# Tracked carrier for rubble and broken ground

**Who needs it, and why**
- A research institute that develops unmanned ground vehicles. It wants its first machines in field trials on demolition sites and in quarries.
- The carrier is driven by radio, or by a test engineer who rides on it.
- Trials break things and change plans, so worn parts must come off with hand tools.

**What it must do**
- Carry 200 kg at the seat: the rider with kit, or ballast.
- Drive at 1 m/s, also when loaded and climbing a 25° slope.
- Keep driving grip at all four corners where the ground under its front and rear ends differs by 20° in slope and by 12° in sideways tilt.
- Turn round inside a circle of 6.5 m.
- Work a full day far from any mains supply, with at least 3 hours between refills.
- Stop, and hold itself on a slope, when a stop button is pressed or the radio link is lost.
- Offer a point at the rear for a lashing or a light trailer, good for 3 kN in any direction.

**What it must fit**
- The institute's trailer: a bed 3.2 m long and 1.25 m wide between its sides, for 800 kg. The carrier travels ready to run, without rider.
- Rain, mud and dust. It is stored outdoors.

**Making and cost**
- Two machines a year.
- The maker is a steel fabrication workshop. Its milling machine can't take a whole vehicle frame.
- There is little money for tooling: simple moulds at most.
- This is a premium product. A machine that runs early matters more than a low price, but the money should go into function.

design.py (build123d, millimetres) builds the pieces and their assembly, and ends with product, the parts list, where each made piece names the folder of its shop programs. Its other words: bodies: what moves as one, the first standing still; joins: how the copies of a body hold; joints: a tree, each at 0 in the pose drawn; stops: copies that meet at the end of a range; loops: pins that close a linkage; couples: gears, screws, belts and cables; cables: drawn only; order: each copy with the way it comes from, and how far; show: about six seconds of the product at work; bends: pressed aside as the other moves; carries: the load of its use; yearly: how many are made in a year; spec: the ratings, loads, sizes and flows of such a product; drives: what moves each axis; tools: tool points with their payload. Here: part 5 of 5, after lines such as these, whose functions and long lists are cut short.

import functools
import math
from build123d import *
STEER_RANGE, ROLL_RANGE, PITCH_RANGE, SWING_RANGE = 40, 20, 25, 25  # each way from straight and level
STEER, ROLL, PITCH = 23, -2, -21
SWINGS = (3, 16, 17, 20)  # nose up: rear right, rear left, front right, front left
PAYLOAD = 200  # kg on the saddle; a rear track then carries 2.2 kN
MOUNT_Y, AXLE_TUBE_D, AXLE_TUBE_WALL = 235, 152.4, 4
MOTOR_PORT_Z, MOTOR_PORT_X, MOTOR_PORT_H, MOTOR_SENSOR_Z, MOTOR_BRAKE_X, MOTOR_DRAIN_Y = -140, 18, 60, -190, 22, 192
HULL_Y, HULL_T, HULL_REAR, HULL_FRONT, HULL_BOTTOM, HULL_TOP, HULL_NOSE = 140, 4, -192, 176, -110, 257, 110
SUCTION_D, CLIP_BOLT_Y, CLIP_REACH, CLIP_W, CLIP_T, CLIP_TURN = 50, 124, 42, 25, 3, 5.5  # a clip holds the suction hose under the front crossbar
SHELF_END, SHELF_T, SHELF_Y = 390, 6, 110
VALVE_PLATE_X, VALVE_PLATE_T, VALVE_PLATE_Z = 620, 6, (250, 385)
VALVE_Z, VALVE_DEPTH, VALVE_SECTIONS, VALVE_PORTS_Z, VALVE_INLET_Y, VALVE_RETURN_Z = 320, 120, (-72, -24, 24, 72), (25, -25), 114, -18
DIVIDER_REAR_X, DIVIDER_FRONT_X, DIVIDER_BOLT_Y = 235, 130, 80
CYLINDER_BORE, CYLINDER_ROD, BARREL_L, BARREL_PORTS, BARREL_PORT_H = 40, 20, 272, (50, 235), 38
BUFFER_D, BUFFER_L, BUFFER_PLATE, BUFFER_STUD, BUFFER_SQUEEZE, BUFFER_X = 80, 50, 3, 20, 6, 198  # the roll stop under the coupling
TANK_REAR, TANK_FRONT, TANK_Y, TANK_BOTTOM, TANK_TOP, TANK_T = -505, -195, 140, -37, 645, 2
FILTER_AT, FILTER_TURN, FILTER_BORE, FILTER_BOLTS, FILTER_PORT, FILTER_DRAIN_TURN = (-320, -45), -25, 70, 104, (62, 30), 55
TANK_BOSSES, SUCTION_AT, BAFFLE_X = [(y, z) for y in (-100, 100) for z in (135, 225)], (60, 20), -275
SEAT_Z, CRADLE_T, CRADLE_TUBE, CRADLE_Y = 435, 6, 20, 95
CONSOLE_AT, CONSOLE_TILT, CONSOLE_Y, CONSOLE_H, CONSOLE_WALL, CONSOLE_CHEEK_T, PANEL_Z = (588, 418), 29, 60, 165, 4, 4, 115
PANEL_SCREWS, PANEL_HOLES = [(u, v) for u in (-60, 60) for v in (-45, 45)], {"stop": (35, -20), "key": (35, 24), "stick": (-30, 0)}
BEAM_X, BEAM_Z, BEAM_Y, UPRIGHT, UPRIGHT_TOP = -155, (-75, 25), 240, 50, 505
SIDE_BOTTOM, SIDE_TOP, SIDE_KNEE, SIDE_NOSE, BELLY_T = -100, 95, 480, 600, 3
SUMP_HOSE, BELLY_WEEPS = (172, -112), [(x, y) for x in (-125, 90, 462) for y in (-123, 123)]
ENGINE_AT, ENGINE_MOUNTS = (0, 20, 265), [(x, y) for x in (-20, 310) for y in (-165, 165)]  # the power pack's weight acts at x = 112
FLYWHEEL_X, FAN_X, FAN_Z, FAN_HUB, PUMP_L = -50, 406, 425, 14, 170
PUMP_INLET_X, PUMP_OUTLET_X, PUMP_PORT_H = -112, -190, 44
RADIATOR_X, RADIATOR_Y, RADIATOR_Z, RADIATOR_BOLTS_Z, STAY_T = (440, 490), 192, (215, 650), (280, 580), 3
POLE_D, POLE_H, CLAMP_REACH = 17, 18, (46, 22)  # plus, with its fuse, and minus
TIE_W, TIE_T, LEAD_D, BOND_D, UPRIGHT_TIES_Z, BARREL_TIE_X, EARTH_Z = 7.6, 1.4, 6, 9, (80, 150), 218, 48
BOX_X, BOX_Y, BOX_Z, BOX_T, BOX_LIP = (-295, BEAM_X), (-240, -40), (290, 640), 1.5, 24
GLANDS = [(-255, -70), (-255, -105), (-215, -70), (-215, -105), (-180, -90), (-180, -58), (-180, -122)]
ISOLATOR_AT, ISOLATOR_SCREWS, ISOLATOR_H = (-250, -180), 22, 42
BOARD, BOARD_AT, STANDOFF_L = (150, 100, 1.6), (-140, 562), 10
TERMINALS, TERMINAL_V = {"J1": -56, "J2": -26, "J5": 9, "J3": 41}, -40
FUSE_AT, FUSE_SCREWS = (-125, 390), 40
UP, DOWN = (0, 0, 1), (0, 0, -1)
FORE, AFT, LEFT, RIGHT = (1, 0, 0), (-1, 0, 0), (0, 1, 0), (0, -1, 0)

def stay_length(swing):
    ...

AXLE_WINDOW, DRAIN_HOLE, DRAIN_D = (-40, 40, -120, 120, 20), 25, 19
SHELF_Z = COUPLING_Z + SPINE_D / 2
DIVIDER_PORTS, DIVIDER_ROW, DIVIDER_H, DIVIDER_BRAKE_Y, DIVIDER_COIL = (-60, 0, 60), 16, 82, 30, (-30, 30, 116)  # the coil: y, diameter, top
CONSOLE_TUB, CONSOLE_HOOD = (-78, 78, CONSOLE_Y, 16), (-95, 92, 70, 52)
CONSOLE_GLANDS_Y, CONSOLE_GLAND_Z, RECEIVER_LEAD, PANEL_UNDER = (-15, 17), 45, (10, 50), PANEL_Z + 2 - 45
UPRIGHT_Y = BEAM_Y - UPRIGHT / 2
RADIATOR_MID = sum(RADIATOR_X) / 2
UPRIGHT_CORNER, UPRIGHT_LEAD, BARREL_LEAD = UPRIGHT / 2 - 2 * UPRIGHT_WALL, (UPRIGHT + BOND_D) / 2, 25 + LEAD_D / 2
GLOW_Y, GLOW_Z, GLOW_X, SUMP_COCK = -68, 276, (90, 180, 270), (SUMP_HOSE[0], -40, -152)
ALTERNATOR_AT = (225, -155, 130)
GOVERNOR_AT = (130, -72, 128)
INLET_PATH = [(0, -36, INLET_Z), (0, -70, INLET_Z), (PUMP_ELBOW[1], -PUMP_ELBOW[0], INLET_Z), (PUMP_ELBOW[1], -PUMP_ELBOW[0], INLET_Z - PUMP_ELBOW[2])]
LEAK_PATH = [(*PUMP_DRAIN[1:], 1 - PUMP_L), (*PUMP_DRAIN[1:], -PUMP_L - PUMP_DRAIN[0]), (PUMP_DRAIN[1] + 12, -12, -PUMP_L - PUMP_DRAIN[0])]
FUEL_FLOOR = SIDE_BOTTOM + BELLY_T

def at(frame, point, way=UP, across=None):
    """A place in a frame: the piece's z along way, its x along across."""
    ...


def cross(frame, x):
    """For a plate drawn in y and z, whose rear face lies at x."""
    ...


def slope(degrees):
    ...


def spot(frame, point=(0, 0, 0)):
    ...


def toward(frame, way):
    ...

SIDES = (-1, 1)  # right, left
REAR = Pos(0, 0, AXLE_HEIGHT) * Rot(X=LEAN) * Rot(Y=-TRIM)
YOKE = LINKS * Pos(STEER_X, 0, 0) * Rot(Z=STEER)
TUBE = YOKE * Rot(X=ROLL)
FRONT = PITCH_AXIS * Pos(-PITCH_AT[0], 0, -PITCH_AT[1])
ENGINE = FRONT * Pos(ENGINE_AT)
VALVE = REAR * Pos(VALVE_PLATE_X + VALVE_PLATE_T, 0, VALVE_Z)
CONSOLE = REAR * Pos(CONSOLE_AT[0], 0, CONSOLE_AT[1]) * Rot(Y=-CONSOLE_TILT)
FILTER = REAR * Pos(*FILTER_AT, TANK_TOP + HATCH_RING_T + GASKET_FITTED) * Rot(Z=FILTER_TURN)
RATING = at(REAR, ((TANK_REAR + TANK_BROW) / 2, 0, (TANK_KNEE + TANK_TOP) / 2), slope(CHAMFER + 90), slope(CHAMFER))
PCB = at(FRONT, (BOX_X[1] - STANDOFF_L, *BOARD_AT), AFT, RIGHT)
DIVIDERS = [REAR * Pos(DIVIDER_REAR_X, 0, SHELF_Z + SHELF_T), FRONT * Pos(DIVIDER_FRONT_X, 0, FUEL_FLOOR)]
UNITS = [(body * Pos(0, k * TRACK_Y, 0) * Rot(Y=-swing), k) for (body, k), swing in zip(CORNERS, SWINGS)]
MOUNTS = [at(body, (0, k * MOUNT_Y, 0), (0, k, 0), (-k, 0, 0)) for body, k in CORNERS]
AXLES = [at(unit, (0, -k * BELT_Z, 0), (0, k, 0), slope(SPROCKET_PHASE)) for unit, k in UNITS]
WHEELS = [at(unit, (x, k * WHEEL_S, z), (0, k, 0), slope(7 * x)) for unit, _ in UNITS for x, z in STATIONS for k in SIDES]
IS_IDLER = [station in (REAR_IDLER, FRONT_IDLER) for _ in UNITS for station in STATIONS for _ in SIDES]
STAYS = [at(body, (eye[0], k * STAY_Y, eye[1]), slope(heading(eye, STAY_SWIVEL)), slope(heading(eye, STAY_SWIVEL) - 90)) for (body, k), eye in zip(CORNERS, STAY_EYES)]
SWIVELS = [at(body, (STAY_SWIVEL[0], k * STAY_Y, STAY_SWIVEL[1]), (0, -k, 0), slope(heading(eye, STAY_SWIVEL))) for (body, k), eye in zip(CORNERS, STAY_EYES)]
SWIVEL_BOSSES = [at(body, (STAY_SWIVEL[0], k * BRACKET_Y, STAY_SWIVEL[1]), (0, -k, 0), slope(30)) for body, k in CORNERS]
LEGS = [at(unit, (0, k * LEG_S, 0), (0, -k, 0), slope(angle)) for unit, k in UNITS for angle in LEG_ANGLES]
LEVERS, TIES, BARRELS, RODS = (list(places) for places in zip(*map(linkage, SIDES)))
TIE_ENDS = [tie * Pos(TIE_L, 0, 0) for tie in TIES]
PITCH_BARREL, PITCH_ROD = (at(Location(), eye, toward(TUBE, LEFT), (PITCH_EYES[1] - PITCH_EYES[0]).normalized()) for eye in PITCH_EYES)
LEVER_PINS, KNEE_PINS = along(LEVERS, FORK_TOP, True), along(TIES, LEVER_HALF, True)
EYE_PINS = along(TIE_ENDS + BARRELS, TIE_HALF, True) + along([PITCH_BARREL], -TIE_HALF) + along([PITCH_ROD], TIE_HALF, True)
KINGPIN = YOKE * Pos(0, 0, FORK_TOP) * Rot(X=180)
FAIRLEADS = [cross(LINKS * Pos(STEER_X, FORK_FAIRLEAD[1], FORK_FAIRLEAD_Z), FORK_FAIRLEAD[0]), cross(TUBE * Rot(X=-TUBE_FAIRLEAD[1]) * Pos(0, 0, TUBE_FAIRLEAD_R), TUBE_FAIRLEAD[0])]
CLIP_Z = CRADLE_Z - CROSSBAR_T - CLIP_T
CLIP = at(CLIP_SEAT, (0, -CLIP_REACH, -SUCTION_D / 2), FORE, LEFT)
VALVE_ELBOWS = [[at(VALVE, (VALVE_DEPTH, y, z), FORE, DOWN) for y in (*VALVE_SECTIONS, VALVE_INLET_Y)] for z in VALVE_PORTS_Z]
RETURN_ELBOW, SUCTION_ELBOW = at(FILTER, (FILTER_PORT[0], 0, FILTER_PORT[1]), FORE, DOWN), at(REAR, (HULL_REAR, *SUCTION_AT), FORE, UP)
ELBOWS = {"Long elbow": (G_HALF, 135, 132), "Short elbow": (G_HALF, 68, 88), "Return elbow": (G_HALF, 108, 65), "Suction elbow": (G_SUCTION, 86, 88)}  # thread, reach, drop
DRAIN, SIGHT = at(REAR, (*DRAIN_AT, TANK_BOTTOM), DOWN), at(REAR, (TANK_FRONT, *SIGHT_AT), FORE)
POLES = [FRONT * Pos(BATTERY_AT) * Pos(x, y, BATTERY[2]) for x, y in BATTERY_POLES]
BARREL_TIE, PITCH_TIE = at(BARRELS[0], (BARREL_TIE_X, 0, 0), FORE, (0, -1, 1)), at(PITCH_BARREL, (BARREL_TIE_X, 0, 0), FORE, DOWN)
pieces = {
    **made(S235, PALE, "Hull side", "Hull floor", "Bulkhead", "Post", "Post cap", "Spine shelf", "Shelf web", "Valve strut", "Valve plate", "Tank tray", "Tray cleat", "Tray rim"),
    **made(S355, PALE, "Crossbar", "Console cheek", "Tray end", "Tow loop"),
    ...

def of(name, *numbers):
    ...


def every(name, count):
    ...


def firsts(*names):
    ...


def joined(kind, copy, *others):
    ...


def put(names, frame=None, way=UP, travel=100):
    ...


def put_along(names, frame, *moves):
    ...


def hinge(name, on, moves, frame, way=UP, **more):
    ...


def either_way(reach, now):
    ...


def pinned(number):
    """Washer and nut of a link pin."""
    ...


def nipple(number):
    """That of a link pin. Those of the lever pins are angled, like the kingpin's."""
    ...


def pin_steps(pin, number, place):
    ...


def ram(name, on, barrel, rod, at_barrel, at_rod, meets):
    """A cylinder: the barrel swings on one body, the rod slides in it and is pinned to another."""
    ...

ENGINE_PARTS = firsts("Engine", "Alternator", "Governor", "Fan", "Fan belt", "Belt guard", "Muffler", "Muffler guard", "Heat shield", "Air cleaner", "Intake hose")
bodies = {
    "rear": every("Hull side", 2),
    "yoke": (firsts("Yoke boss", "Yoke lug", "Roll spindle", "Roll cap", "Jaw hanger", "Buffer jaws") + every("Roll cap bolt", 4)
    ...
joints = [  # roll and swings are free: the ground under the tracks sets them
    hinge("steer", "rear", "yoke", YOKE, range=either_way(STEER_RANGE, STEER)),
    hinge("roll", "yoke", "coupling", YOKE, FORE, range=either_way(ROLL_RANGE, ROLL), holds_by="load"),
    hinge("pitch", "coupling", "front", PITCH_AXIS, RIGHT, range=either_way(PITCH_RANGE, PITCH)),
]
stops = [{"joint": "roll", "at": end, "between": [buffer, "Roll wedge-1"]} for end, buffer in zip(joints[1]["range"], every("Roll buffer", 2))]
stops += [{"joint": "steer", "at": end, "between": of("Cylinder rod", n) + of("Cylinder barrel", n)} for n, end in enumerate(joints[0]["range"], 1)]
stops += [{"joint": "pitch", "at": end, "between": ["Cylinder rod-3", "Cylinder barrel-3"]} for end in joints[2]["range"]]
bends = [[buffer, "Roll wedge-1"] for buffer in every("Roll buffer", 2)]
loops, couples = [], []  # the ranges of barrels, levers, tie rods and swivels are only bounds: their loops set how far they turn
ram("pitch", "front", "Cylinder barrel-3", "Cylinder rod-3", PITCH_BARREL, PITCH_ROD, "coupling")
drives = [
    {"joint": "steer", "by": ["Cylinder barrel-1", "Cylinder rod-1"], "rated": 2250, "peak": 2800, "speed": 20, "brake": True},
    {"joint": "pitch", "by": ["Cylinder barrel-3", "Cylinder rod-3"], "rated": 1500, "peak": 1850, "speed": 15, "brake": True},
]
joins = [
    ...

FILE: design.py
    *joined("weld", "Spine-1", *firsts("Bulkhead", "Hull floor", "Spine shelf", "Fork root"), *every("Anchor lug", 4)),
    *joined("weld", "Spine shelf-1", "Hull floor-1", *every("Valve strut", 2)),
    *[join for n in (1, 2) for join in joined("weld", f"Shelf web-{n}", "Hull floor-1", "Spine shelf-1", f"Valve strut-{n}") + joined("weld", f"Tray cleat-{n}", "Tank tray-1", f"Hull side-{n}")],
    *joined("weld", "Valve plate-1", *every("Valve strut", 2), *every("Console cheek", 2)),
    *joined("weld", "Fork root-1", "Fork web-1", *every("Fork plate", 2)), *joined("weld", "Fork web-1", "Fork box-1", *every("Fork plate", 2)), *joined("weld", "Fork box-1", *every("Fork plate", 2)),
    ["Fork tab-1", "Fork plate-2", "weld"], *joined("weld", "Hose hoop-1", "Spine-1", "Valve plate-1"),
    *joined("weld", "Tank tray-1", *firsts("Hull floor", "Tray end", "Tray rim")), *joined("weld", "Tray end-1", "Tow loop-1"), *joined("glue", "Tray mat-1", "Tank tray-1"),
    *[join for n in (1, 2) for join in joined("weld", f"Tank side-{n}", *firsts("Tank back", "Tank front", "Tank baffle"))],
    *joined("weld", "Tank front-1", "Suction boss-1", *every("Tank boss", 4), *every("Port boss", 2)),
    *joined("weld", "Tank back-1", *firsts("Tank front", "Hatch ring", "Filter ring")), *joined("glue", "Rating plate-1", "Tank back-1"),
    *[join for sheet in firsts("Cradle base", "Cradle top") for join in joined("weld", sheet, *every("Rear cradle strut", 2), *every("Front cradle strut", 2))],
    *[join for part in firsts("Yoke boss", "Roll spindle") for join in joined("weld", part, "Yoke lug-1", *every("Yoke plate", 2))],
    *[[f"Roll buffer-{n}", f"Buffer stud-{n}", "glue"] for n in (1, 2)], *joined("weld", "Jaw hanger-1", *firsts("Yoke plate", "Roll spindle", "Buffer jaws")),
    *joined("press", "Yoke boss-1", *every("Pivot bush", 2)), *joined("press", "Yoke lug-1", *every("Lug bush", 2)),
    *joined("weld", "Coupling tube-1", "Tube tab-1", "Roll wedge-1", *every("Trunnion", 2), *every("Cylinder lug", 2)), *joined("press", "Coupling tube-1", *firsts("Tube plug", "Root bush", "Roll bush")),
    *[[f"Trunnion-{n}", f"Pivot bush-{n + 2}", "press"] for n in (1, 2)],
    *joined("weld", "Beam-1", *[copy for name in ("Beam cap", "Upright", "Pitch cheek", "Front side", "Shelf brace") for copy in every(name, 2)]),
    *joined("weld", "Top bar-1", *every("Upright", 2), *every("Pitch arm", 2)), *[[f"Upright-{n}", f"Upright cap-{n}", "weld"] for n in (1, 2)],
    *[join for n in (1, 2) for join in joined("weld", f"Front side-{n}", "Belly-1", "Axle tube-2", f"Bearer-{n}") + joined("weld", f"Bearer-{n}", f"Upright-{n}", f"Radiator stay-{n}")],
    *[[f"Radiator stay-{n}", f"Stay rib-{n}", "weld"] for n in (1, 2)],
    *joined("weld", "Battery shelf-1", "Upright-1", "Shelf edge-1", *every("Shelf brace", 2)),
    *joined("press", "Box tray-1", *of("Cover standoff", 1, 3, 4, 6), *every("Standoff", 4)), *joined("weld", "Box tray-1", *every("Box rail", 2), *every("Box side", 2)),
    *[join for n in (1, 2) for join in joined("press", f"Box rail-{n}", f"Cover standoff-{3 * n - 1}") + joined("weld", f"Box rail-{n}", f"Box side-{n}")],
    *joined("glue", "Box gasket-1", "Box tray-1"), *joined("clamp", "Battery-1", *firsts("Fused clamp", "Pole clamp")),
    *[[tie, "Upright-1", "tie"] for tie in every("Upright tie", 2)], ["Barrel tie-1", "Cylinder barrel-1", "tie"], ["Barrel tie-2", "Cylinder barrel-3", "tie"],
]

order = [  # fork, portal and the tops of the track frames are welded and bored by themselves, while they still fit the mill
    {"group": "fork", "steps": [put("Fork root-1"), put("Fork web-1", REAR, FORE, 30), put("Fork box-1", REAR, FORE, 30), put(every("Fork plate", 2), REAR, FORE, 300)]},
    {"group": "rear frame", "steps": [
        put("Hull floor-1"), put("Bulkhead-1", REAR, UP, 400), put("Spine-1", REAR, FORE, 120),
        put("Hull side-1", REAR, RIGHT, 30), put("Hull side-2", REAR, LEFT, 30), put("Axle tube-1", REAR, LEFT, 400),
        put("Axle ring-1", REAR, RIGHT, 30), put("Axle ring-2", REAR, LEFT, 30),
        put("@fork", REAR, FORE, 30), put("Fork tab-1", REAR, UP, 30),
        put(of("Anchor lug", 1, 2), REAR, RIGHT), put(of("Anchor lug", 3, 4), REAR, LEFT), put("Spine shelf-1", REAR, UP, 300),
        put(every("Valve strut", 2), REAR, UP, 300), put("Shelf web-1", REAR, RIGHT, 40), put("Shelf web-2", REAR, LEFT, 40), put("Valve plate-1", REAR, FORE, 500), put(every("Console cheek", 2), REAR, UP),
        put("Hose hoop-1", REAR, LEFT, 30),
        put(every("Post", 4), REAR, UP, 250), put(every("Crossbar", 2), REAR, UP), put(every("Post cap", 4), REAR, UP, 30),
        put("Tank tray-1", REAR, AFT, 30), put("Tray cleat-1", REAR, RIGHT, 30), put("Tray cleat-2", REAR, LEFT, 30), put("Tray end-1", REAR, AFT, 30), put("Tray rim-1", REAR, UP, 300), put("Tow loop-1", REAR, AFT, 30)]},
    put("@rear frame"), put("Grommet-1", REAR, AFT, 30),
    {"group": "yoke", "steps": [
        put("Yoke boss-1"), put("Yoke lug-1", YOKE, UP), put("Yoke plate-1", YOKE, DOWN), put("Yoke plate-2", YOKE, UP), put("Roll spindle-1", YOKE, FORE, 30),
        put("Jaw hanger-1", YOKE, DOWN, 60), put("Buffer jaws-1", YOKE, DOWN, 30),
        put("Pivot bush-1", YOKE, DOWN, 50), put(of("Pivot bush", 2) + every("Lug bush", 2), YOKE, UP),
        *[put_along(of("Roll buffer", n) + of("Buffer stud", n), YOKE, (0, -k * (BUFFER_STUD + 4), 0), (100, 0, 0)) for n, k in zip((1, 2), SIDES)]]},
    {"group": "coupling tube", "steps": [
        put("Coupling tube-1"), put("Trunnion-1", TUBE, RIGHT, 30), put("Trunnion-2", TUBE, LEFT, 30), put(every("Cylinder lug", 2), TUBE, UP, 30), put("Tube tab-1", FAIRLEADS[1], LEFT, 30),
        put("Roll wedge-1", TUBE, DOWN, 40), put("Root bush-1", TUBE, AFT, 60), put("Roll bush-1", TUBE, FORE, 150), put("Pivot bush-3", TUBE, RIGHT, 40), put("Pivot bush-4", TUBE, LEFT, 40), put("Grease nipple-11", TUBE, LEFT, 20),
        put("Hose guide-2", TUBE, AFT, 40), put(of("Guide washer", 3, 4), TUBE, AFT, 20), put(of("Guide bolt", 3, 4), TUBE, AFT, 50)]},
    put("@yoke", YOKE, FORE, 200), put("Kingpin-1", KINGPIN, DOWN, 170), put("Kingpin washer-1", KINGPIN, UP, 50), put("Kingpin nut-1", KINGPIN, UP, 50), put("Angle nipple-1", KINGPIN, DOWN, 20),
    put("Hose guide-1", REAR, UP, 40), put(every("Guide washer", 2), REAR, FORE, 20), put(every("Guide bolt", 2), REAR, FORE, 50), put("Hose clip-1", REAR, FORE, 80), put_along("Clip bolt-1", REAR, (0, 0, -18), (100, 0, 0)),
    put("@coupling tube", TUBE, FORE, 200), put("Roll cap-1", TUBE, FORE, 120), put(every("Roll cap bolt", 4), TUBE, FORE, 130), put("Tube plug-1", TUBE, FORE, 30),
]

for n, k, name in zip((1, 2), SIDES, ("right", "left")):
    lever, tie, pair = LEVERS[n - 1], TIES[n - 1], (2 * n - 1, 2 * n)
    plates, bushes, bars, liners = (of(part, *pair) for part in ("Lever plate", "Lever bush", "Tie plate", "Tie bush"))
    bodies[f"{name} lever"] = of("Lever hub", n) + plates + bushes + of("Knee pin", n) + pinned(n + 2) + nipple(n + 2)
    bodies[f"{name} tie rod"] = bars + liners + of("Tie web", n) + of("Eye pin", n) + pinned(n + 4) + nipple(n + 4)
    joints += [hinge(f"{name} lever", "rear", f"{name} lever", lever, range=[-70, 70]), hinge(f"{name} tie rod", f"{name} lever", f"{name} tie rod", tie, range=[-70, 70])]
    loops.append({"between": [f"{name} tie rod", "yoke"], "at": spot(TIE_ENDS[n - 1]), "axis": toward(tie, UP)})
    ram(f"{name} steering", "rear", f"Cylinder barrel-{n}", f"Cylinder rod-{n}", BARRELS[n - 1], RODS[n - 1], f"{name} lever")
    joins += joined("weld", f"Lever hub-{n}", *plates) + joined("press", f"Lever hub-{n}", *bushes) + joined("weld", f"Tie web-{n}", *bars) + [[*both, "press"] for both in zip(bars, liners)]
    order += [
        {"group": f"{name} lever", "steps": [put(f"Lever hub-{n}"), put(plates[0], lever, DOWN, 40), put(plates[1], lever, UP, 40), put(bushes[0], lever, DOWN, 40), put(bushes[1], lever, UP, 40)]},
        {"group": f"{name} tie rod", "steps": [put(bars[0]), put(f"Tie web-{n}", tie, UP, 30), put(bars[1], tie, UP, 30), put(liners[0], tie, DOWN, 30), put(liners[1], tie, UP, 30)]},
        put(f"@{name} lever", REAR, (0, k, 0), 200), *pin_steps(f"Lever pin-{n}", n, LEVER_PINS[n - 1]),
        put(f"@{name} tie rod", YOKE, (0, k, 0), 250), *pin_steps(f"Eye pin-{n}", n + 4, EYE_PINS[n - 1]),
        put([f"Cylinder barrel-{n}", f"Cylinder rod-{n}"], BARRELS[n - 1], (-0.3, k, 0), 200),
        *pin_steps(f"Eye pin-{n + 2}", n + 6, EYE_PINS[n + 1]), *pin_steps(f"Knee pin-{n}", n + 2, KNEE_PINS[n - 1]),
    ]
bodies["right steering barrel"] += ["Barrel tie-1"]
bodies["pitch barrel"] += ["Barrel tie-2"]

order += [
    {"group": "portal", "steps": [
        put("Beam-1"), put("Beam cap-1", FRONT, RIGHT, 30), put("Beam cap-2", FRONT, LEFT, 30), put(every("Upright", 2), FRONT, UP, 30), put("Top bar-1", FRONT, UP, 200),
        put(every("Upright cap", 2), FRONT, UP, 120), put(every("Pitch cheek", 2) + every("Pitch arm", 2), FRONT, AFT, 120)]},
    {"group": "front frame", "steps": [
        put("Belly-1"), put("Front side-1", FRONT, RIGHT, 30), put("Front side-2", FRONT, LEFT, 30), put("Axle tube-2", FRONT, LEFT, 400),
        put("Axle ring-3", FRONT, RIGHT, 30), put("Axle ring-4", FRONT, LEFT, 30), put("@portal", FRONT, AFT, 120),
        put(every("Bearer", 2), FRONT, FORE, 800), put(every("Radiator stay", 2), FRONT, UP, 30), put(every("Stay rib", 2), FRONT, FORE, 120),
        put(every("Shelf brace", 2), FRONT, AFT, 60), put("Battery shelf-1", FRONT, AFT, 250), put("Shelf edge-1", FRONT, RIGHT, 40)]},
    put("@front frame", FRONT, FORE, 300), put("Pitch pin-1", FRONT, RIGHT, 200), put("Pitch pin-2", FRONT, LEFT, 200),
    put(every("Pitch pin screw", 3), FRONT, RIGHT, 200), put(of("Pitch pin screw", 4, 5, 6), FRONT, LEFT, 200), put("Grease nipple-9", FRONT, RIGHT, 200), put("Grease nipple-10", FRONT, LEFT, 200),
    {**put(["Cylinder barrel-3", "Cylinder rod-3"], TUBE, UP, 150), "turn": {"at": spot(PITCH_ROD), "axis": toward(TUBE, RIGHT), "angle": 12}},
    *pin_steps("Eye pin-5", 9, EYE_PINS[4]), *pin_steps("Eye pin-6", 10, EYE_PINS[5]),
    put("Flow divider-1", REAR, UP, 400), put(of("Divider bolt", 1, 2), REAR, DOWN, 200), put("Flow divider-2", FRONT, UP, 750), put(of("Divider bolt", 3, 4), FRONT, DOWN, 40),
    put("Fuel tank-1", FRONT, UP, 750), put(every("Fuel tank bolt", 4), FRONT, DOWN, 40),
    {"group": "power pack", "steps": [
        put(ENGINE_PARTS), put(every("Engine mount", 4), FRONT, DOWN, 70), *[put_along(of("Mount bolt", n, n + 2), FRONT, (0, 0, 30), (0, 120 * k, 0)) for n, k in zip((1, 2), SIDES)],
        put("Pump-1", FRONT, AFT, 450), put(every("Pump screw", 2), FRONT, AFT, 450)]},
    put_along("@power pack", FRONT, (0, 0, 45), (170, 0, 0), (0, 0, 600)),
    put_along(of("Mount screw", 1, 2, 5, 6), FRONT, (0, 0, 20), (0, -120, 0)), put_along(of("Mount screw", 3, 4, 7, 8), FRONT, (0, 0, 20), (0, 120, 0)),
    put(firsts("Radiator", "Radiator cap"), FRONT, FORE, 250), put(of("Radiator bolt", 1, 2), FRONT, RIGHT, 60), put(of("Radiator bolt", 3, 4), FRONT, LEFT, 60),
    {"group": "oil tank", "steps": [
        put("Tank front-1"), put(every("Tank boss", 4) + ["Suction boss-1", "Port boss-2"], REAR, FORE, 40), put("Port boss-1", REAR, DOWN, 20),
        put("Tank side-1", REAR, RIGHT, 30), put("Tank side-2", REAR, LEFT, 30),
        put("Tank baffle-1", REAR, AFT, 250), put("Tank back-1", REAR, (-1, 0, 1), 450), put("Hatch ring-1", REAR, AFT, 30), put("Filter ring-1", REAR, UP, 30),
        put("Hatch gasket-1", REAR, AFT, 30), put("Hatch-1", REAR, AFT, 30), put(every("Hatch bolt", 6), REAR, AFT, 40), put("Rating plate-1", RATING, UP, 30),
        put("Filter gasket-1", REAR, UP, 30), put(firsts("Return filter", "Breather"), REAR, UP, 200), put(every("Filter bolt", 2), REAR, UP, 120),
        put("Port adaptor-11", RETURN_ELBOW, UP, 40), put("Return elbow-1", RETURN_ELBOW, UP, 40), put("Drain plug-1", DRAIN, UP, 30), put("Sight glass-1", SIGHT, UP, 30)]},
    put("Tray mat-1", REAR, UP, 350), put("@oil tank", REAR, UP, 400), put_along(every("Tank bolt", 4), REAR, (75, 0, 0), (0, 0, 400)),
    put_along("Suction adaptor-1", REAR, (25, 0, 0), (0, 0, 300)), put_along("Suction elbow-1", REAR, (16, 0, 0), (0, 0, 300)),
    {"group": "valve bank", "steps": [
        put(firsts("Valve block", "Valve lever") + every("Valve actuator", 4)), put(every("Port adaptor", 10), REAR, FORE, 40), put(every("Short elbow", 5), REAR, FORE, 40), put(every("Long elbow", 5), REAR, FORE, 120)]},
    put("@valve bank", REAR, (1, 0, 1), 400), put(every("Valve bolt", 4), REAR, AFT, 150),
]

for i, name in enumerate(("rear right", "rear left", "front right", "front left")):
    n, body, (unit, k), mount, axle, stay = i + 1, name.split()[0], UNITS[i], MOUNTS[i], AXLES[i], STAYS[i]
    own = lambda part, count=1: of(part, *range(i * count + 1, n * count + 1))
    one = lambda part: f"{part}-{n}"
    belt, out, inward = f"{body.title()} belt-{i % 2 + 1}", (0, k, 0), (0, -k, 0)
    (inner_plate, outer_plate), shafts, cones, nuts = own("Rail plate", 2), own("Wheel shaft", 5), own("Rubber cone", 2), own("Tension nut", 2)
    main, needle, swing = [list(rings) for rings in zip(own("Axle bearing outer", 2), own("Axle bearing inner", 2))], *([one(f"{part} outer"), one(f"{part} inner")] for part in ("Needle bearing", "Swing bearing"))
    legs, sockets, roofs, clips = (own(part, 2) for part in ("Frame leg", "Leg socket", "Nose roof", "Circlip"))
    bushes, greaser, stay_washer = of("Pivot bush", 2 * n + 3, 2 * n + 4), f"Grease nipple-{n + 11}", f"End washer-{n + 4}"
    bodies[body] += ([one(part) for part in ("Track motor", "Axle housing", "Shaft seal", "Stay bracket", "Swivel boss")]
                     + own("Motor screw", 2) + own("Housing bolt", 3) + own("Bracket bolt", 3) + own("Axle bearing outer", 2) + bushes + [greaser])
    bodies[f"{name} sprocket"] = ([one(part) for part in ("Motor shaft", "Axle", "Bearing spacer", "Hub key", "Drive hub", "Sprocket", "Hub plate", "Axle collar", "Axle spacer", "End washer", "Hub bolt")]
                                  + own("Sprocket bolt", 4) + own("Sprocket sleeve", 4) + own("Axle bearing inner", 2) + [needle[1], swing[1]])
    bodies[f"{name} unit"] = ([one(part) for part in ("Swing hub", "Hub cap", "Rail floor", "Nose floor", "Tension block", "Track guide", "Tension shaft", "Tension rod", "Stay pin", "Rod end ball", "Stay bolt")]
                              + [belt, inner_plate, outer_plate, needle[0], swing[0]] + shafts + nuts + legs + sockets + roofs + clips + own("Rail spacer", 2) + own("Guide screw", 3)
                              + own("Shaft washer", 2) + own("Shaft nut", 2) + own("Wheel bearing inner", 12) + own("Wheel washer", 12) + own("Wheel bolt", 12))
    bodies[f"{name} stay"] = own("Rod end") + own("Stay rod") + cones + own("Cone washer", 2) + own("Cone nut", 2)
    bodies[f"{name} swivel"] = own("Swivel") + own("Stay nut") + [stay_washer]
    reach = stay_length(SWINGS[i])
    joints += [
        hinge(f"{name} track", body, f"{name} sprocket", unit, LEFT),
        hinge(f"{name} swing", body, f"{name} unit", unit, RIGHT, range=either_way(SWING_RANGE, SWINGS[i]), holds_by="load"),
        hinge(f"{name} swivel", body, f"{name} swivel", SWIVELS[i], range=[-30, 30]),
        {"name": f"{name} stay", "type": "slide", "on": f"{name} swivel", "moves": f"{name} stay", "at": spot(SWIVELS[i]), "axis": toward(stay, UP),
         "range": [reach - stay_length(-SWING_RANGE), reach - stay_length(SWING_RANGE)]},
    ]
    loops.append({"between": [f"{name} stay", f"{name} unit"], "at": spot(stay), "axis": toward(stay, LEFT)})
    stops += [{"joint": f"{name} swing", "at": end, "between": [cone, one("Swivel")]} for end, cone in zip(either_way(SWING_RANGE, SWINGS[i]), cones[::-1])]
    bends += [[cone, one("Swivel")] for cone in cones]
    drives.append({"joint": f"{name} track", "by": [one("Track motor"), one("Motor shaft")], "rated": 369, "peak": 450, "speed": 360, "brake": True})
    joins += joined("press", one("Axle housing"), *own("Axle bearing outer", 2), one("Shaft seal")) + joined("press", one("Axle"), *own("Axle bearing inner", 2), one("Drive hub"), needle[1], swing[1])
    joins += joined("press", one("Swing hub"), needle[0], swing[0], one("Hub cap")) + joined("snap", one("Swing hub"), *clips)
    joins += joined("press", one("Stay rod"), *cones) + joined("weld", one("Stay bracket"), one("Swivel boss")) + joined("press", one("Swivel boss"), *bushes)
    joins += [join for leg, socket in zip(legs, sockets) for join in joined("weld", leg, one("Swing hub"), socket, outer_plate) + joined("weld", socket, one("Swing hub"))]
    joins += [join for rail in (inner_plate, outer_plate) for join in joined("weld", rail, one("Rail floor"), one("Nose floor"), one("Tension block"), one("Stay pin"), *roofs, *own("Rail spacer", 2), *shafts)]
    joins += joined("weld", one("Tension block"), one("Nose floor"))
    frame_steps = [
        put(inner_plate), put([one("Rail floor"), one("Nose floor")] + roofs + own("Rail spacer", 2), unit, out, 30), put(one("Tension block"), unit, out, 60), put(outer_plate, unit, out, 30),
        put(shafts + own("Stay pin"), unit, inward, 150),
        {"group": f"{name} hub", "steps": [put(one("Swing hub")), *[put(part, place, FORE, 60) for place, *parts in zip(LEGS[2 * i:], sockets, legs) for part in parts]]},
        put(f"@{name} hub", unit, out, 120),
        put(needle, unit, inward, 200), put(clips[0], unit, inward, 200), put(one("Axle spacer"), unit, out, 100), put(swing, unit, out, 40), put(clips[1], unit, out, 30),
        put(one("Track guide"), unit, DOWN, 30), put(own("Guide screw", 3), unit, DOWN, 30),
        {"group": f"{name} tensioner", "steps": [put(one("Tension shaft")), put(one("Tension rod"), unit, AFT, 50), put(nuts[0], unit, AFT, 60)]},
        put(f"@{name} tensioner", unit, FORE, 170), put_along(nuts[1], unit, (-42, 0, 0), (0, 0, 80)),
        *[put(own(part, 2)[h], unit, (0, SIDES[h], 0), 80) for part in ("Shaft washer", "Shaft nut") for h in (0, 1)],
    ]
    for w in range(12 * i, 12 * n):
        kind = "Idler" if IS_IDLER[w] else "Road"
        number = IS_IDLER[: w + 1].count(IS_IDLER[w])
        core, band = f"{'Idler' if IS_IDLER[w] else 'Road wheel'}-{number}", f"{kind} tyre-{number}"
        liner, clip, keeper, cap = (f"{part}-{w + 1}" for part in ("Wheel liner", "Liner circlip", "Wheel circlip", "Wheel cap"))
        rings, wheel_name = [f"Wheel bearing {ring}-{w + 1}" for ring in ("outer", "inner")], f"{name} wheel {w % 12 + 1}"
        bodies[wheel_name] = [core, band, liner, clip, keeper, cap, rings[0]]
        joints.append(hinge(wheel_name, f"{name} unit", wheel_name, WHEELS[w], (0, 0, SIDES[w % 2])))
        couples.append({"follows": wheel_name, "drive": f"{name} track", "between": [band, one("Sprocket")], "belt": belt})
        joins += joined("press", liner, core, rings[0]) + joined("snap", liner, clip, keeper, cap) + joined("overmould", band, core)
        wheel_steps = [put(core), {"put": [band], "in_place": "poured"}, put(liner, WHEELS[w], UP, 50), put(clip, WHEELS[w], DOWN, 20), put(rings, WHEELS[w], UP, 40), put(keeper, WHEELS[w], UP, 20)]
        frame_steps += [{"group": wheel_name, "steps": wheel_steps}, put(f"@{wheel_name}", WHEELS[w], UP, 150)]
    frame_steps += [put(own(part, 12)[h::2], unit, (0, SIDES[h], 0), 150) for part in ("Wheel washer", "Wheel bolt", "Wheel cap") for h in (0, 1)]
    order += [
        {"group": f"{name} drive", "steps": [
            put(one("Axle housing")), put(main[0], mount, DOWN, 60), put(one("Bearing spacer"), mount, UP, 130), put(main[1], mount, UP, 50), put(one("Shaft seal"), mount, UP, 30),
            put(one("Axle"), mount, DOWN, 330), put(one("Hub key"), axle, FORE, 110), put(one("Drive hub"), axle, UP, 190), put(own("Track motor") + own("Motor shaft"), mount, DOWN, 90), put(own("Motor screw", 2), mount, DOWN, 250)]},
        {"group": f"{name} bracket", "steps": [
            put(one("Stay bracket")), put(one("Swivel boss"), mount, UP, 70), put(bushes[0], mount, UP, 40), put(bushes[1], mount, DOWN, 40), put(greaser, SWIVEL_BOSSES[i], FORE, 20)]},
        put(f"@{name} drive", mount, UP, 260), put(f"@{name} bracket", mount, UP, 380), put(own("Housing bolt", 3) + own("Bracket bolt", 3), mount, UP, 340),
        {"group": f"{name} stay", "steps": [
            put(one("Stay rod")), put(one("Swivel"), stay, UP, 350), *[put(own(part, 2)[h], stay, (0, 0, SIDES[h]), 100) for part in ("Rubber cone", "Cone washer", "Cone nut") for h in (0, 1)],
            put(own("Rod end") + own("Rod end ball"), stay, DOWN, 40)]},
        put(f"@{name} stay", mount, UP, 380), put(stay_washer, mount, DOWN, 30), put(one("Stay nut"), mount, DOWN, 30),
        put(one("Sprocket"), axle, UP, 170), put(own("Sprocket sleeve", 4), axle, UP, 170), put(one("Hub plate"), axle, UP, 130), put(own("Sprocket bolt", 4), axle, UP, 180), put(one("Axle collar"), axle, UP, 130),
        {"group": f"{name} track frame", "steps": frame_steps},
        put(f"@{name} track frame", axle, UP, 400), put(one("End washer"), axle, UP, 30), put(one("Hub bolt"), axle, UP, 50), put(one("Hub cap"), axle, UP, 30), put(one("Stay bolt"), unit, inward, 45),
        {"put": [belt], "in_place": "wound"},  # endless: it is levered over the wheels with the front idler slackened
    ]

order += [
    {"group": "control box", "steps": [
        put("Box tray-1"), put(every("Box rail", 2), FRONT, AFT, 20), put_along(of("Cover standoff", 1, 2, 3), FRONT, (20, 0, 0), (0, -40, 0)), put_along(of("Cover standoff", 4, 5, 6), FRONT, (20, 0, 0), (0, 40, 0)),
        put(every("Standoff", 4), FRONT, FORE, 30), put("Box side-1", FRONT, RIGHT, 20), put("Box side-2", FRONT, LEFT, 20),
        put(every("Gland", 7), FRONT, DOWN, 30), put_along(every("Gland nut", 7), FRONT, (0, 0, 40), (0, -20, 0), (-160, 0, 0)),
        put_along(firsts("Isolator", "Isolator key"), FRONT, (0, 0, 80), (-120, 0, 0)), put(every("Isolator screw", 2), FRONT, DOWN, 50),
        put("Fuse box-1", FRONT, AFT, 160), put(every("Fuse box screw", 2), FRONT, FORE, 30), put("Controller board-1", FRONT, AFT, 160), put(every("Board screw", 4), FRONT, AFT, 160), put("Box gasket-1", FRONT, AFT, 20)]},
    put(every("Battery rod", 2), FRONT, UP, 650), put_along(of("Battery nut", 1, 2), FRONT, (0, 0, -8.5), (-130, 0, 0), (0, -250, 0)),
    put_along("Earth bolt-1", FRONT, (14, 0, 0), (0, 0, 650)), {"put": every("Upright tie", 2) + every("Barrel tie", 2), "in_place": "tied"},
    put_along("@control box", FRONT, (-10, 0, 0), (0, 0, 450)), put(every("Box bolt", 3), FRONT, AFT, 220), put_along("Box cover-1", FRONT, (-20, 0, 0), (0, 0, 380)), put(every("Cover screw", 6), FRONT, AFT, 30),
    put_along("Battery-1", FRONT, (0, 0, 16), (-230, 0, 0), (0, 0, 600)), put_along("Battery bar-1", FRONT, (0, 0, 15), (0, -250, 0)), put_along(of("Battery nut", 3, 4), FRONT, (0, 0, 11), (0, -250, 0)),
    put_along(firsts("Fused clamp", "Pole clamp"), FRONT, (0, 0, 20), (0, -150, 0)),
    {"group": "console tub", "steps": [
        put("Console-1"), put(of("Gland", 8, 9), CONSOLE, AFT, 40), put_along(of("Gland nut", 8, 9), CONSOLE, (30, 0, 0), (0, 0, 150)),
        put("Receiver-1", CONSOLE, RIGHT, 40), put(every("Receiver screw", 2), CONSOLE, RIGHT, 60), put_along(every("Receiver nut", 2), CONSOLE, (0, 30, 0), (0, 0, 120))]},
    put("@console tub", CONSOLE, UP, 200), put(of("Console screw", 1, 2), CONSOLE, RIGHT, 100), put(of("Console screw", 3, 4), CONSOLE, LEFT, 100),
    put_along(of("Console nut", 1, 2), CONSOLE, (0, 60, 0), (0, 0, 180)), put_along(of("Console nut", 3, 4), CONSOLE, (0, -50, 0), (0, 0, 180)),
    {"group": "panel", "steps": [put("Console panel-1"), put(firsts("Stop button", "Key switch", "Joystick"), CONSOLE, UP, 60), put(every("Panel nut", 3), CONSOLE, DOWN, 60)]},
    put("@panel", CONSOLE, UP, 120), put(every("Panel screw", 4), CONSOLE, UP, 80),
    {"group": "cradle", "steps": [put("Cradle base-1"), put(every("Rear cradle strut", 2) + every("Front cradle strut", 2), REAR, UP, 30), put("Cradle top-1", REAR, UP, 30)]},
    put("@cradle", REAR, UP, 500), put(every("Cradle bolt", 4), REAR, UP, 250),
    put_along(firsts("Saddle pan", "Saddle cushion"), REAR, (0, 0, 3), (0, 600, 0)), put_along(of("Saddle bolt", 1, 2), REAR, (0, 0, -25), (0, -400, 0)), put_along(of("Saddle bolt", 3, 4), REAR, (0, 0, -25), (120, 0, 0), (0, -400, 0)),
]


# ---- Hoses and cables
def on(body, frame, *points):
    """Points (x, y, z) of a line's way on one body, or (x, y, z, direction)."""
    return [[body, spot(frame, p[:3]), toward(frame, p[3]) if len(p) > 3 else None] for p in points]


def line(d, *legs, finish="#2b2b2f rubber"):
    """Where no direction is given, the line passes as an arc through its neighbours would."""
    way = [list(point) for leg in legs for point in leg]
    for before, point, after in zip(way, way[1:], way[2:]):
        a, b = Vector(*point[1]) - Vector(*before[1]), Vector(*after[1]) - Vector(*point[1])
        point[2] = point[2] or list((a / a.length**2 + b / b.length**2).normalized())
    return {"d": d, "finish": finish, "through": way}


rear, front = functools.partial(on, "rear", REAR), functools.partial(on, "front", FRONT)
coupling, by_ram = functools.partial(on, "coupling", TUBE), functools.partial(on, "pitch barrel", PITCH_BARREL)


def valve_port(section, row):
    _, reach, drop = ELBOWS[("Long elbow", "Short elbow")[row]]
    return on("rear", VALVE_ELBOWS[row][section], (drop, 0, reach, FORE))


def ram_port(name, barrel, end):
    return on(f"{name} barrel", barrel, (BARREL_PORTS[end], 0, BARREL_PORT_H, DOWN))


def banjo(name, barrel, end, way):
    """A line that arrives at a cylinder's port from the side."""
    return on(f"{name} barrel", barrel, (BARREL_PORTS[end] - 9 * way[0], -9 * way[1], BARREL_PORT_H - 6, way))


def suction_arch():
    """A quarter circle from the tank's elbow up to the clip."""
    _, reach, drop = ELBOWS["Suction elbow"]
    foot, r = REAR * Pos(HULL_REAR + reach, SUCTION_AT[0], SUCTION_AT[1] + drop) * Rot(Z=CLIP_TURN), CLIP_Z - SUCTION_D / 2 - SUCTION_AT[1] - drop
    return on("rear", foot, *[(r - r * slope(a)[0], 0, r * slope(a)[2], slope(90 - a)) for a in range(0, 91, 15)]) + on("rear", CLIP, (0, 0, 0, UP))


def radiator_bend(y, way, r=68):
    """The bend of an oil hose under the radiator; way is 1 for one that arrives, -1 for one that leaves."""
    return [(RADIATOR_MID - r + r * slope(a)[2], y, RADIATOR_Z[0] - r * slope(a)[0], [way * v for v in slope(a)]) for a in (-15, 20, 55, 90)][::way]


def connector(section, way):
    return on("rear", VALVE, (VALVE_DEPTH / 2 - 70, VALVE_SECTIONS[section], -135, way))


def terminal(name):
    return on("front", PCB, (TERMINALS[name], TERMINAL_V - 8, BOARD[2] + 5, RIGHT))


def pole(number):
    return on("front", POLES[number], (0, CLAMP_REACH[number], POLE_H / 2 + 2, LEFT))


def through_gland(number, way):
    x, y = GLANDS[number]
    return front(*[(x, y, BOX_Z[0] + z, way) for z in (8, -25)[:: -way[2]]])


def pump_port(path, way):
    """The mouth of one of the pump's elbows; way is 1 for a line that leaves it, -1 for one that arrives."""
    return on("front", cross(ENGINE, FLYWHEEL_X), (*path[-1], (Vector(path[-1]) - Vector(path[-2])).normalized() * way))


def filter_drain(way):
    return on("rear", FILTER * Rot(Z=FILTER_DRAIN_TURN), (FILTER_PORT[0] - 10, 0, FILTER_PORT[1] + 4, way))


def console_gland(number):
    return on("rear", CONSOLE, *[(CONSOLE_TUB[0] + x, CONSOLE_GLANDS_Y[number], CONSOLE_GLAND_Z, FORE) for x in (-25, 8)])


def coil(number):
    return on(("rear", "front")[number], DIVIDERS[number], (0, DIVIDER_COIL[0], DIVIDER_COIL[2], DOWN))


PORT_Y, SENSOR_Y, FRONT_PORT_Z = MOUNT_Y + MOTOR_PORT_Z, MOUNT_Y + MOTOR_SENSOR_Z, FUEL_FLOOR + DIVIDER_H
REAR_PORT_Z = SHELF_Z + SHELF_T + DIVIDER_H
PUMP_UNDER, ISOLATOR_TOP = ENGINE_AT[2] - PUMP_PORT_H, BOX_Z[0] + BOX_T + ISOLATOR_H
RETURN_END = on("rear", RETURN_ELBOW, (ELBOWS["Return elbow"][2], 0, ELBOWS["Return elbow"][1], FORE))
RETURN_TEE, DRAIN_X, BOND_X = (500, -22, 296), -58, BEAM_X + UPRIGHT / 2 + UPRIGHT_LEAD
DRAIN_TEE, HARNESS_TEE, LOCK_TEE, ENGINE_TEE = (-237, 59, 215), (185, 0, -44), (-250, -54, 232), (60, -112, 430)
BRAKE_TEES = [(110, 12, 172), (62, 42, 104)]
FRONT_MOTOR_BOWS = [(DIVIDER_FRONT_X - DIVIDER_ROW, DIVIDER_PORTS[-1], MOTOR_PORT_H, UP), (66, 78, 111)], [(136, 67, 60), (72, 99, 120)]  # side by side under the engine
RED, GREY = "#b3261e rubber", "#56585e rubber"

# Oil, 14 MPa, 54 L/min at 3,000 rpm (the tracks take 48 at 1 m/s): tank - pump - valve bank - cooler - filter - tank.
# The pump's torque limiter asks 36 N m of the engine at most: full flow up to 11 MPa, the tracks' rated torque at 0.8 m/s, and their peak at 0.6.
# The suction hose has a 38 mm bore: 0.8 m/s, and 0.05 bar of loss at 20 C.
# The valve bank's rear port is the cooler's bypass, which opens at 0.2 MPa. A thin line tells the pump the highest load.
# The four sections, from the right: rear tracks, steering, front tracks, pitch. The steering cylinders are cross-connected.
# Each divider's bypass is open, so that the two tracks of an axle run at their own speeds in a bend; its coil shuts it, as a differential lock.
# The brakes are fed from the valve side of the overcentre valves: a centred spool vents them, whatever the slope. A hand pump frees them for towing.
# The cases of pump and motors drain into the filter's head, past its element; the pump's line has a 16 mm bore.
# Twelve lines cross the coupling, each drawn as long as it is cut. They pass over the kingpin and slide in the two guides, so their bows give and take what the joints ask.
# The suction hose lies nearest to all three axes: it slides by some 120 mm in all, into the hoop, and bends at 150 mm or more. The 20 mm hoses, of a compact kind, bend at 60 or more.
# Tees, banjos, plugs, most ties, and the plastic spiral that guards each line from the hoop to the front beam aren't drawn
hoses = [
    line(SUCTION_D, suction_arch(), rear((517, 133, 113), (913, 7, 79, (20, 1, 0))), coupling((167, 56, 92, (19, 5, -2))), pump_port(INLET_PATH, -1)),
    line(20, valve_port(4, 0), rear((944, 80, 125, (18, -8, -5))), coupling((161, 92, 109, (14, 4, -14))), front((-190, 94, 80, (10, -10, 12)), (PUMP_OUTLET_X, ENGINE_AT[1], PUMP_UNDER, UP))),
    line(25, RETURN_END, rear((-135, -122, 490), (-10, -127, 336), (122, -127, 326), (270, -105, 300), (430, -45, 292), RETURN_TEE, (VALVE_PLATE_X - 20, 0, VALVE_Z + VALVE_RETURN_Z, FORE),
                              (VALVE_PLATE_X + VALVE_PLATE_T + 2, 0, VALVE_Z + VALVE_RETURN_Z, FORE))),
    line(DRAIN_D, filter_drain(FORE), rear((-185, -22, 672), (-168, -72, 564), (-166, -150, 470), (-120, -180, 300), (-116, -MOTOR_DRAIN_Y, 190), (-145, -MOTOR_DRAIN_Y, 66),
                                           (-AXLE_TUBE_D / 2 - 4, -MOTOR_DRAIN_Y, 0, FORE), (-39, -MOTOR_DRAIN_Y, 0, FORE))),
    line(20, valve_port(4, 1), rear((949, 77, 85, (20, -4, 1))), coupling((150, 70, 61, (19, -1, -6))),
         front((-254, 99, 45, (16, 1, 12)), (-86, 154, 219), (110, 142, 182, FORE), (290, 142, 180, (10, 0, -2)), *radiator_bend(140, 1))),
    line(20, front(*radiator_bend(165, -1), (290, 165, 184, (-10, 0, 2)), (110, 165, 182, AFT), (-20, 167, 179), (-130, 161, 141), (-237, 148, 56, (-19, -4, -6))),
         coupling((145, 96, 53, (-17, -10, -3))), rear((954, 51, 80, (-20, -3, 3)), (760, 128, 120), (627, 184, 202), (515, 102, 287), (*RETURN_TEE, RIGHT))),
    line(9, on("rear", VALVE, (VALVE_DEPTH / 2, VALVE_INLET_Y, -70, DOWN)), rear((723, 99, 162), (853, 24, 142), (961, 62, 132, (20, -1, 3))), coupling((130, 69, 138, (19, 7, 0))),
         front((-295, 86, 244, (2, -5, 19)), (-271, 32, 302), (FLYWHEEL_X - PUMP_L, ENGINE_AT[1] - 10, ENGINE_AT[2] + 47, FORE))),
    line(23, pump_port(LEAK_PATH, 1), front((-263, 96, 138, (-12, 9, -13))), coupling((175, 129, 94, (-20, 0, 2))),
         rear((982, 45, 109, (-19, -5, 3)), (805, 86, 125), (616, 149, 199), (384, 157, 296), (122, 127, 326), (-10, 127, 336), (-135, 118, 490), (-180, 50, 655)), filter_drain(AFT)),
    *[line(13, body((-46, -MOTOR_DRAIN_Y, 0, (-0.3, 1, 0)), (DRAIN_X, -125, 0, LEFT), (DRAIN_X, 125, 0, LEFT), (-46, MOTOR_DRAIN_Y, 0, (0.3, 1, 0)))) for body in (rear, front)],
    line(13, front((DRAIN_X, 0, 0, (0.6, 0, 1)), (-28, -22, 72), (-70, -26, 112), (-190, -22, 140), (-240, 8, 190), (*DRAIN_TEE, LEFT))),
    line(22, valve_port(0, 0), rear((820, -72, 88), (690, -68, 62), (560, -48, 95), (429, -39, 164), (315, -44, 189, (-20, 8, 1)), (DIVIDER_REAR_X + DIVIDER_ROW, 0, REAR_PORT_Z, DOWN))),
    line(22, valve_port(0, 1), rear((750, -72, 112), (655, -62, 102), (540, -44, 160), (410, -36, 220), (300, -18, 238), (DIVIDER_REAR_X - DIVIDER_ROW, 0, REAR_PORT_Z, DOWN))),
    line(20, valve_port(2, 0), rear((935, 6, 125, (18, -4, -8))), coupling((140, 56, 146, (18, 8, -5))),
         front((-223, 15, 59, (19, -3, -5)), (-22, 12, 109), (64, 4, 108), (118, 0, 73), (DIVIDER_FRONT_X + DIVIDER_ROW, 0, FRONT_PORT_Z, DOWN))),
    line(20, valve_port(2, 1), rear((935, -27, 95, (20, -1, -1))), coupling((144, 41, 130, (19, 5, -2))),
         front((-208, -9, 67, (20, -2, -1)), (-132, -10, 82), (-74, -8, 103), (66, -13, 89), (102, -8, 46), (DIVIDER_FRONT_X - DIVIDER_ROW, 0, FRONT_PORT_Z, DOWN))),
    *[line(16, rear((DIVIDER_REAR_X + row * DIVIDER_ROW, k * DIVIDER_PORTS[-1], REAR_PORT_Z, UP), (120, k * (70 - 8 * row), 194 + 9 * row), (-row * MOTOR_PORT_X, k * PORT_Y, MOTOR_PORT_H, DOWN))) for k in SIDES for row in SIDES],
    *[line(16, front((DIVIDER_FRONT_X + row * DIVIDER_ROW, k * DIVIDER_PORTS[-1], FRONT_PORT_Z, UP), *[(x, k * y, *rest) for x, y, *rest in bow],
                     (-row * MOTOR_PORT_X, k * PORT_Y, MOTOR_PORT_H, DOWN))) for k in SIDES for row, bow in zip(SIDES, FRONT_MOTOR_BOWS)],
    *[line(9, on(body, divider, (0, DIVIDER_BRAKE_Y, DIVIDER_H, UP)), on(body, frame, (*tee, AFT))) for body, frame, divider, tee in zip(("rear", "front"), (REAR, FRONT), DIVIDERS, BRAKE_TEES)],
    *[line(9, body((*tee, AFT), (-k * MOTOR_BRAKE_X, k * SENSOR_Y, MOTOR_PORT_H, DOWN))) for body, tee in zip((rear, front), BRAKE_TEES) for k in SIDES],
    line(13, valve_port(1, 0), rear((783, -36, 82), (637, -110, 85)), ram_port("right steering", BARRELS[0], 0)),
    line(13, valve_port(1, 0), rear((856, -46, 108), (782, -26, 50), (752, 50, 27)), banjo("left steering", BARRELS[1], 1, LEFT)),
    line(13, valve_port(1, 1), rear((750, -24, 104), (640, -20, 48), (574, 34, 31)), banjo("left steering", BARRELS[1], 0, LEFT)),
    line(13, valve_port(1, 1), rear((825, -58, 135), (776, -110, 77)), ram_port("right steering", BARRELS[0], 1)),
    line(11, valve_port(3, 0), rear((936, 55, 143, (19, -5, -4))), coupling((177, 73, 120, (18, 7, -2))), by_ram((255, -87, 98, (-19, -6, -2))), banjo("pitch", PITCH_BARREL, 0, (-1, 0, -0.2))),
    line(11, valve_port(3, 1), rear((987, 27, 113, (18, 7, 4))), coupling((192, 145, 82, (16, 9, 8))), by_ram((280, -36, 141, (-17, 0, -11))), ram_port("pitch", PITCH_BARREL, 1)),
    # Coolant, fuel, and the sump's drain
    line(28, front((315, 86, 527, UP), (340, 92, 618), (RADIATOR_X[0] - 6, 95, 648, FORE))),
    line(22, front((RADIATOR_MID, -66, RADIATOR_Z[0], DOWN), (408, -66, 154), (340, -66, 205, (-1, 0, 1)))),
    *[line(8, front((x, -95, 80, UP), (x, -112, 220), (x, -80, 290, LEFT))) for x in (235, 255)],
    line(12, on("front", ENGINE, (*SUMP_COCK, DOWN)), front(*[(*SUMP_HOSE, SIDE_BOTTOM + z, DOWN) for z in (70, -4)])),
]

# Rails: 12 V from the battery (200 A for seconds while starting, a 200 A fuse on its pole), through isolator and fuse box; 5 V, 0.5 A, on the controller board.
# Starter: 25 mm2 from the isolator; the 40 A alternator charges through a fusible link to the starter's stud. Fuse box: 6 mm2, behind the isolator's 50 A fuse.
# Earth: 25 mm2 from the battery to the engine and to the frame, 6 mm2 to the fuse box. Controller board: both leads from the fuse box, 10 A, at J1.
# Main harness from J2 (12 V, earth, CAN, key, differential locks of 0.8 A each): pitch sensor, the four valve actuators (0.7 A each), which drive
#   the four track motors, their brakes and the cylinders; then console, receiver, steering sensor, rear speed sensors and the tank's sensor.
# Engine harness from J3 (12 V, earth, CAN, stop solenoid; start solenoid and 30 A of glow plugs through the relays in the fuse box): alternator, front speed sensors,
#   and the governor, which holds the speed that the controller asks and reports oil pressure and coolant temperature. The fan is belt-driven.
#   The governor's 2 A don't pass the board: they come from a 5 A fuse of its own in the fuse box, by the lead that joins the harness at J3.
# A TVS pair guards the CAN bus at J2, and another at J3.
# Stop cable from J5, apart from the harness: button and receiver each break both leads of the stop relays' coils, which the key feeds. Either relay cuts the drives:
#   the actuators centre, the brakes close and the engine stops. The controller reads both contacts back, and won't start if one has stuck.
wires = [
    line(9, pole(0), front((-294, -100, 230, FORE)), through_gland(1, UP), front((-253, -128, 364), (ISOLATOR_AT[0], ISOLATOR_AT[1] + 8, ISOLATOR_TOP, DOWN)), finish=RED),
    line(9, front((ISOLATOR_AT[0], ISOLATOR_AT[1] - 8, ISOLATOR_TOP, UP), (-232, -148, 385)), through_gland(3, DOWN), front((-170, -106, 231), (-70, -128, 240), (10, -132, 245, FORE)), finish=RED),
    line(9, pole(1), front((-150, -127, 229), (-70, -128, 200), (10, -128, 178), (86, -60, 170, (1, 1, 0)))),
    line(LEAD_D, pole(1), front((-181, -116, 240)), through_gland(4, UP), front((-172, -92, FUSE_AT[1] - 36, UP))),
    line(BOND_D, on("front", POLES[1], (15, 0, POLE_H / 2, FORE)), front((-112, -181, 228), (-92, -204, 200), *[(BOND_X, -UPRIGHT_Y, z, DOWN) for z in (UPRIGHT_TIES_Z[1] + 10, EARTH_Z + 7)])),
    line(8, front((ENGINE_AT[0] + ALTERNATOR_AT[0], -158, 375, AFT), (150, -150, 318), (80, -126, 250, AFT)), finish=RED),
    line(4, terminal("J3"), front((-190, -172, 455), (-200, -157, FUSE_AT[1] + 30, DOWN))),
    line(6, front((ISOLATOR_AT[0] + 10, ISOLATOR_AT[1] - 16, ISOLATOR_TOP, UP), (-215, -205, 385), (-175, -177, 400, LEFT)), finish=RED),
    line(6, terminal("J1"), front((-172, -100, 426, DOWN)), finish=RED),
    line(9, terminal("J2"), front((-205, -105, 445), (-222, -72, 370)), through_gland(2, DOWN), front((*LOCK_TEE, (-9, 3, -3)))),
    line(9, front((*LOCK_TEE, (-9, 3, -3))), by_ram((*HARNESS_TEE, (2, 9, 4)))),
    line(9, by_ram((*HARNESS_TEE, (2, -9, 4)), (302, -127, 157, (12, 14, 8))), coupling((139, 81, 148, (-19, -7, 2))), rear((943, 40, 142, (-20, 2, -1)), (865, 10, 118), (574, -19, 74), (542, 38, 115)),
         connector(3, FORE)),
    line(LEAD_D, by_ram((*HARNESS_TEE, FORE)), on("pitch barrel", PITCH_TIE, *[(BARREL_LEAD, 0, z, UP) for z in (-6, BARREL_L - 22 - BARREL_TIE_X)]), finish=GREY),
    line(6, terminal("J5"), front((-200, -132, 462), (-228, -85, 440), (-205, -58, 360)), through_gland(5, DOWN), front((-235, -40, 215)), by_ram((235, -53, -32), (277, -27, 24, (11, 7, 15))),
         coupling((143, 72, 149, (-19, -6, 0))), rear((956, 24, 122, (-20, 3, -1)), (821, -8, 157), (708, -17, 148), (554, 37, 125), (415, 17, 270)), console_gland(1),
         on("rear", CONSOLE, (*PANEL_HOLES["stop"], PANEL_UNDER, UP))),
    line(9, terminal("J3"), front((-225, -160, 460), (-255, -78, 390)), through_gland(0, DOWN), front((-201, -60, 200), (-120, -70, 195), (-60, -150, 330), (*ENGINE_TEE, FORE))),
    line(6, front((*ENGINE_TEE, FORE)), on("front", at(ENGINE, GOVERNOR_AT, RIGHT, FORE), (-20, 0, 30, DOWN))),
    line(6, front((*ENGINE_TEE, FORE), (150, -130, 425), (*[a + b for a, b in zip(ENGINE_AT, ALTERNATOR_AT)], FORE)), finish=RED),
    line(6, front((-172, -122, FUSE_AT[1] - 36, DOWN)), through_gland(6, DOWN), front((-140, -140, 240), (-70, -160, 340), (20, -104, 500)), on("front", ENGINE, (GLOW_X[0] - 8, GLOW_Y, GLOW_Z - 1, FORE)), finish=RED),
    line(6, front((-120, -70, 195, FORE), (-45, -72, 130), (0, -SENSOR_Y, MOTOR_PORT_H, DOWN))),
    line(6, front((*LOCK_TEE, DOWN), (-200, -48, 165), (-80, -44, 112), (70, -34, 96)), coil(1)),
    *[line(6, body((0, -SENSOR_Y, MOTOR_PORT_H, UP), (6, 0, height), (0, SENSOR_Y, MOTOR_PORT_H, DOWN))) for body, height in ((rear, 105), (front, 128))],
    *[line(6, connector(n, AFT), rear((588, (VALVE_SECTIONS[n] + VALVE_SECTIONS[n + 1]) / 2, 185)), connector(n + 1, FORE)) for n in range(3)],
    line(8, connector(1, AFT), rear((500, -12, 205), (415, -15, 265)), console_gland(0), on("rear", CONSOLE, (*PANEL_HOLES["stick"], PANEL_UNDER, UP)), finish="#23263a rubber"),
    line(4, on("rear", CONSOLE, (*PANEL_HOLES["stick"], PANEL_UNDER, DOWN), (0, 12, PANEL_UNDER - 20), (*PANEL_HOLES["key"], PANEL_UNDER, UP))),
    *[line(4, on("rear", CONSOLE, (*PANEL_HOLES[unit], PANEL_UNDER, DOWN), (RECEIVER_LEAD[0], 10 - CONSOLE_Y, RECEIVER_LEAD[1], RIGHT), (RECEIVER_LEAD[0], -CONSOLE_Y, RECEIVER_LEAD[1], RIGHT))) for unit in ("stop", "stick")],
    line(6, connector(0, AFT), rear((575, -85, 150), (600, -128, 55)), on("right steering barrel", BARREL_TIE, *[(BARREL_LEAD, 0, z, UP) for z in (-30, BARREL_L - 22 - BARREL_TIE_X)]), finish=GREY),
    line(6, connector(2, AFT), rear((430, 22, 190), (200, 25, 205), (50, 38, 175), (0, SENSOR_Y, MOTOR_PORT_H, DOWN))),
    line(6, rear((430, 22, 190, AFT), (300, 5, 178), (255, -26, 185)), coil(0)),
    line(6, rear((0, -SENSOR_Y, MOTOR_PORT_H, UP), (-70, -30, 200), (-170, -30, 350), (-170, -20, 620), (-208, -49, 669)), on("rear", FILTER, (36, 18, 14, (-2, -1, 0)))),
]

TRACKS, UNIT_SWINGS = ([joint["name"] for joint in joints if joint["name"].endswith(kind)] for kind in (" track", " swing"))


def scene(number, steer, roll, pitch, swings):
    """Angles from straight and level."""
    angles = {"steer": steer - STEER, "roll": roll - ROLL, "pitch": pitch - PITCH, **{name: to - now for name, to, now in zip(UNIT_SWINGS, swings, SWINGS)}}
    return {"move": {**angles, **{name: 144 * number for name in TRACKS}}, "seconds": 1.3, "steady": True}


def elbow_mouth(name, frame):
    _, reach, drop = ELBOWS[name]
    return spot(frame, (drop - 5, 0, reach))


SCENES = [(0, -2.6, -18, (3, 16, 17, 17)), (-30, -3, -13, (3, 16, 12, 12)), (-10, -2, 7, (3, 16, 0, 6)), (10, 9, 8, (0, 6, -6, 14)), (STEER, ROLL, -18, (3, 16, 16, 16))]


product = {
    "name": "Articulated tracked carrier",
    "yearly": 2,
    "pieces": pieces,
    "bodies": bodies,
    "joins": joins,
    "joints": joints,
    "loops": loops,
    "stops": stops,
    "bends": bends,
    "couples": couples,
    "drives": drives,
    "cables": hoses + wires,
    "tools": [{"on": "Saddle pan-1", "at": spot(REAR, (120, 0, SEAT_Z + 50)), "payload_kg": PAYLOAD}],
    "carries": [{"on": ["Saddle pan-1"], "newtons": 10 * PAYLOAD}],
    "order": order,
    "show": [scene(number, *angles) for number, angles in enumerate(SCENES, 1)],
    "spec": {
        "grams": 592000,
        "volts": 12,
        "flows": [{"of": "hydraulic oil", "bar": 0.1, "bore": 10, "in": elbow_mouth("Return elbow", RETURN_ELBOW), "out": elbow_mouth("Suction elbow", SUCTION_ELBOW)},
                  {"of": "hydraulic oil", "bar": 0.1, "bore": 35, "in": spot(REAR, (TANK_FRONT - 45, *SUCTION_AT)), "out": elbow_mouth("Suction elbow", SUCTION_ELBOW)}],
    },
}
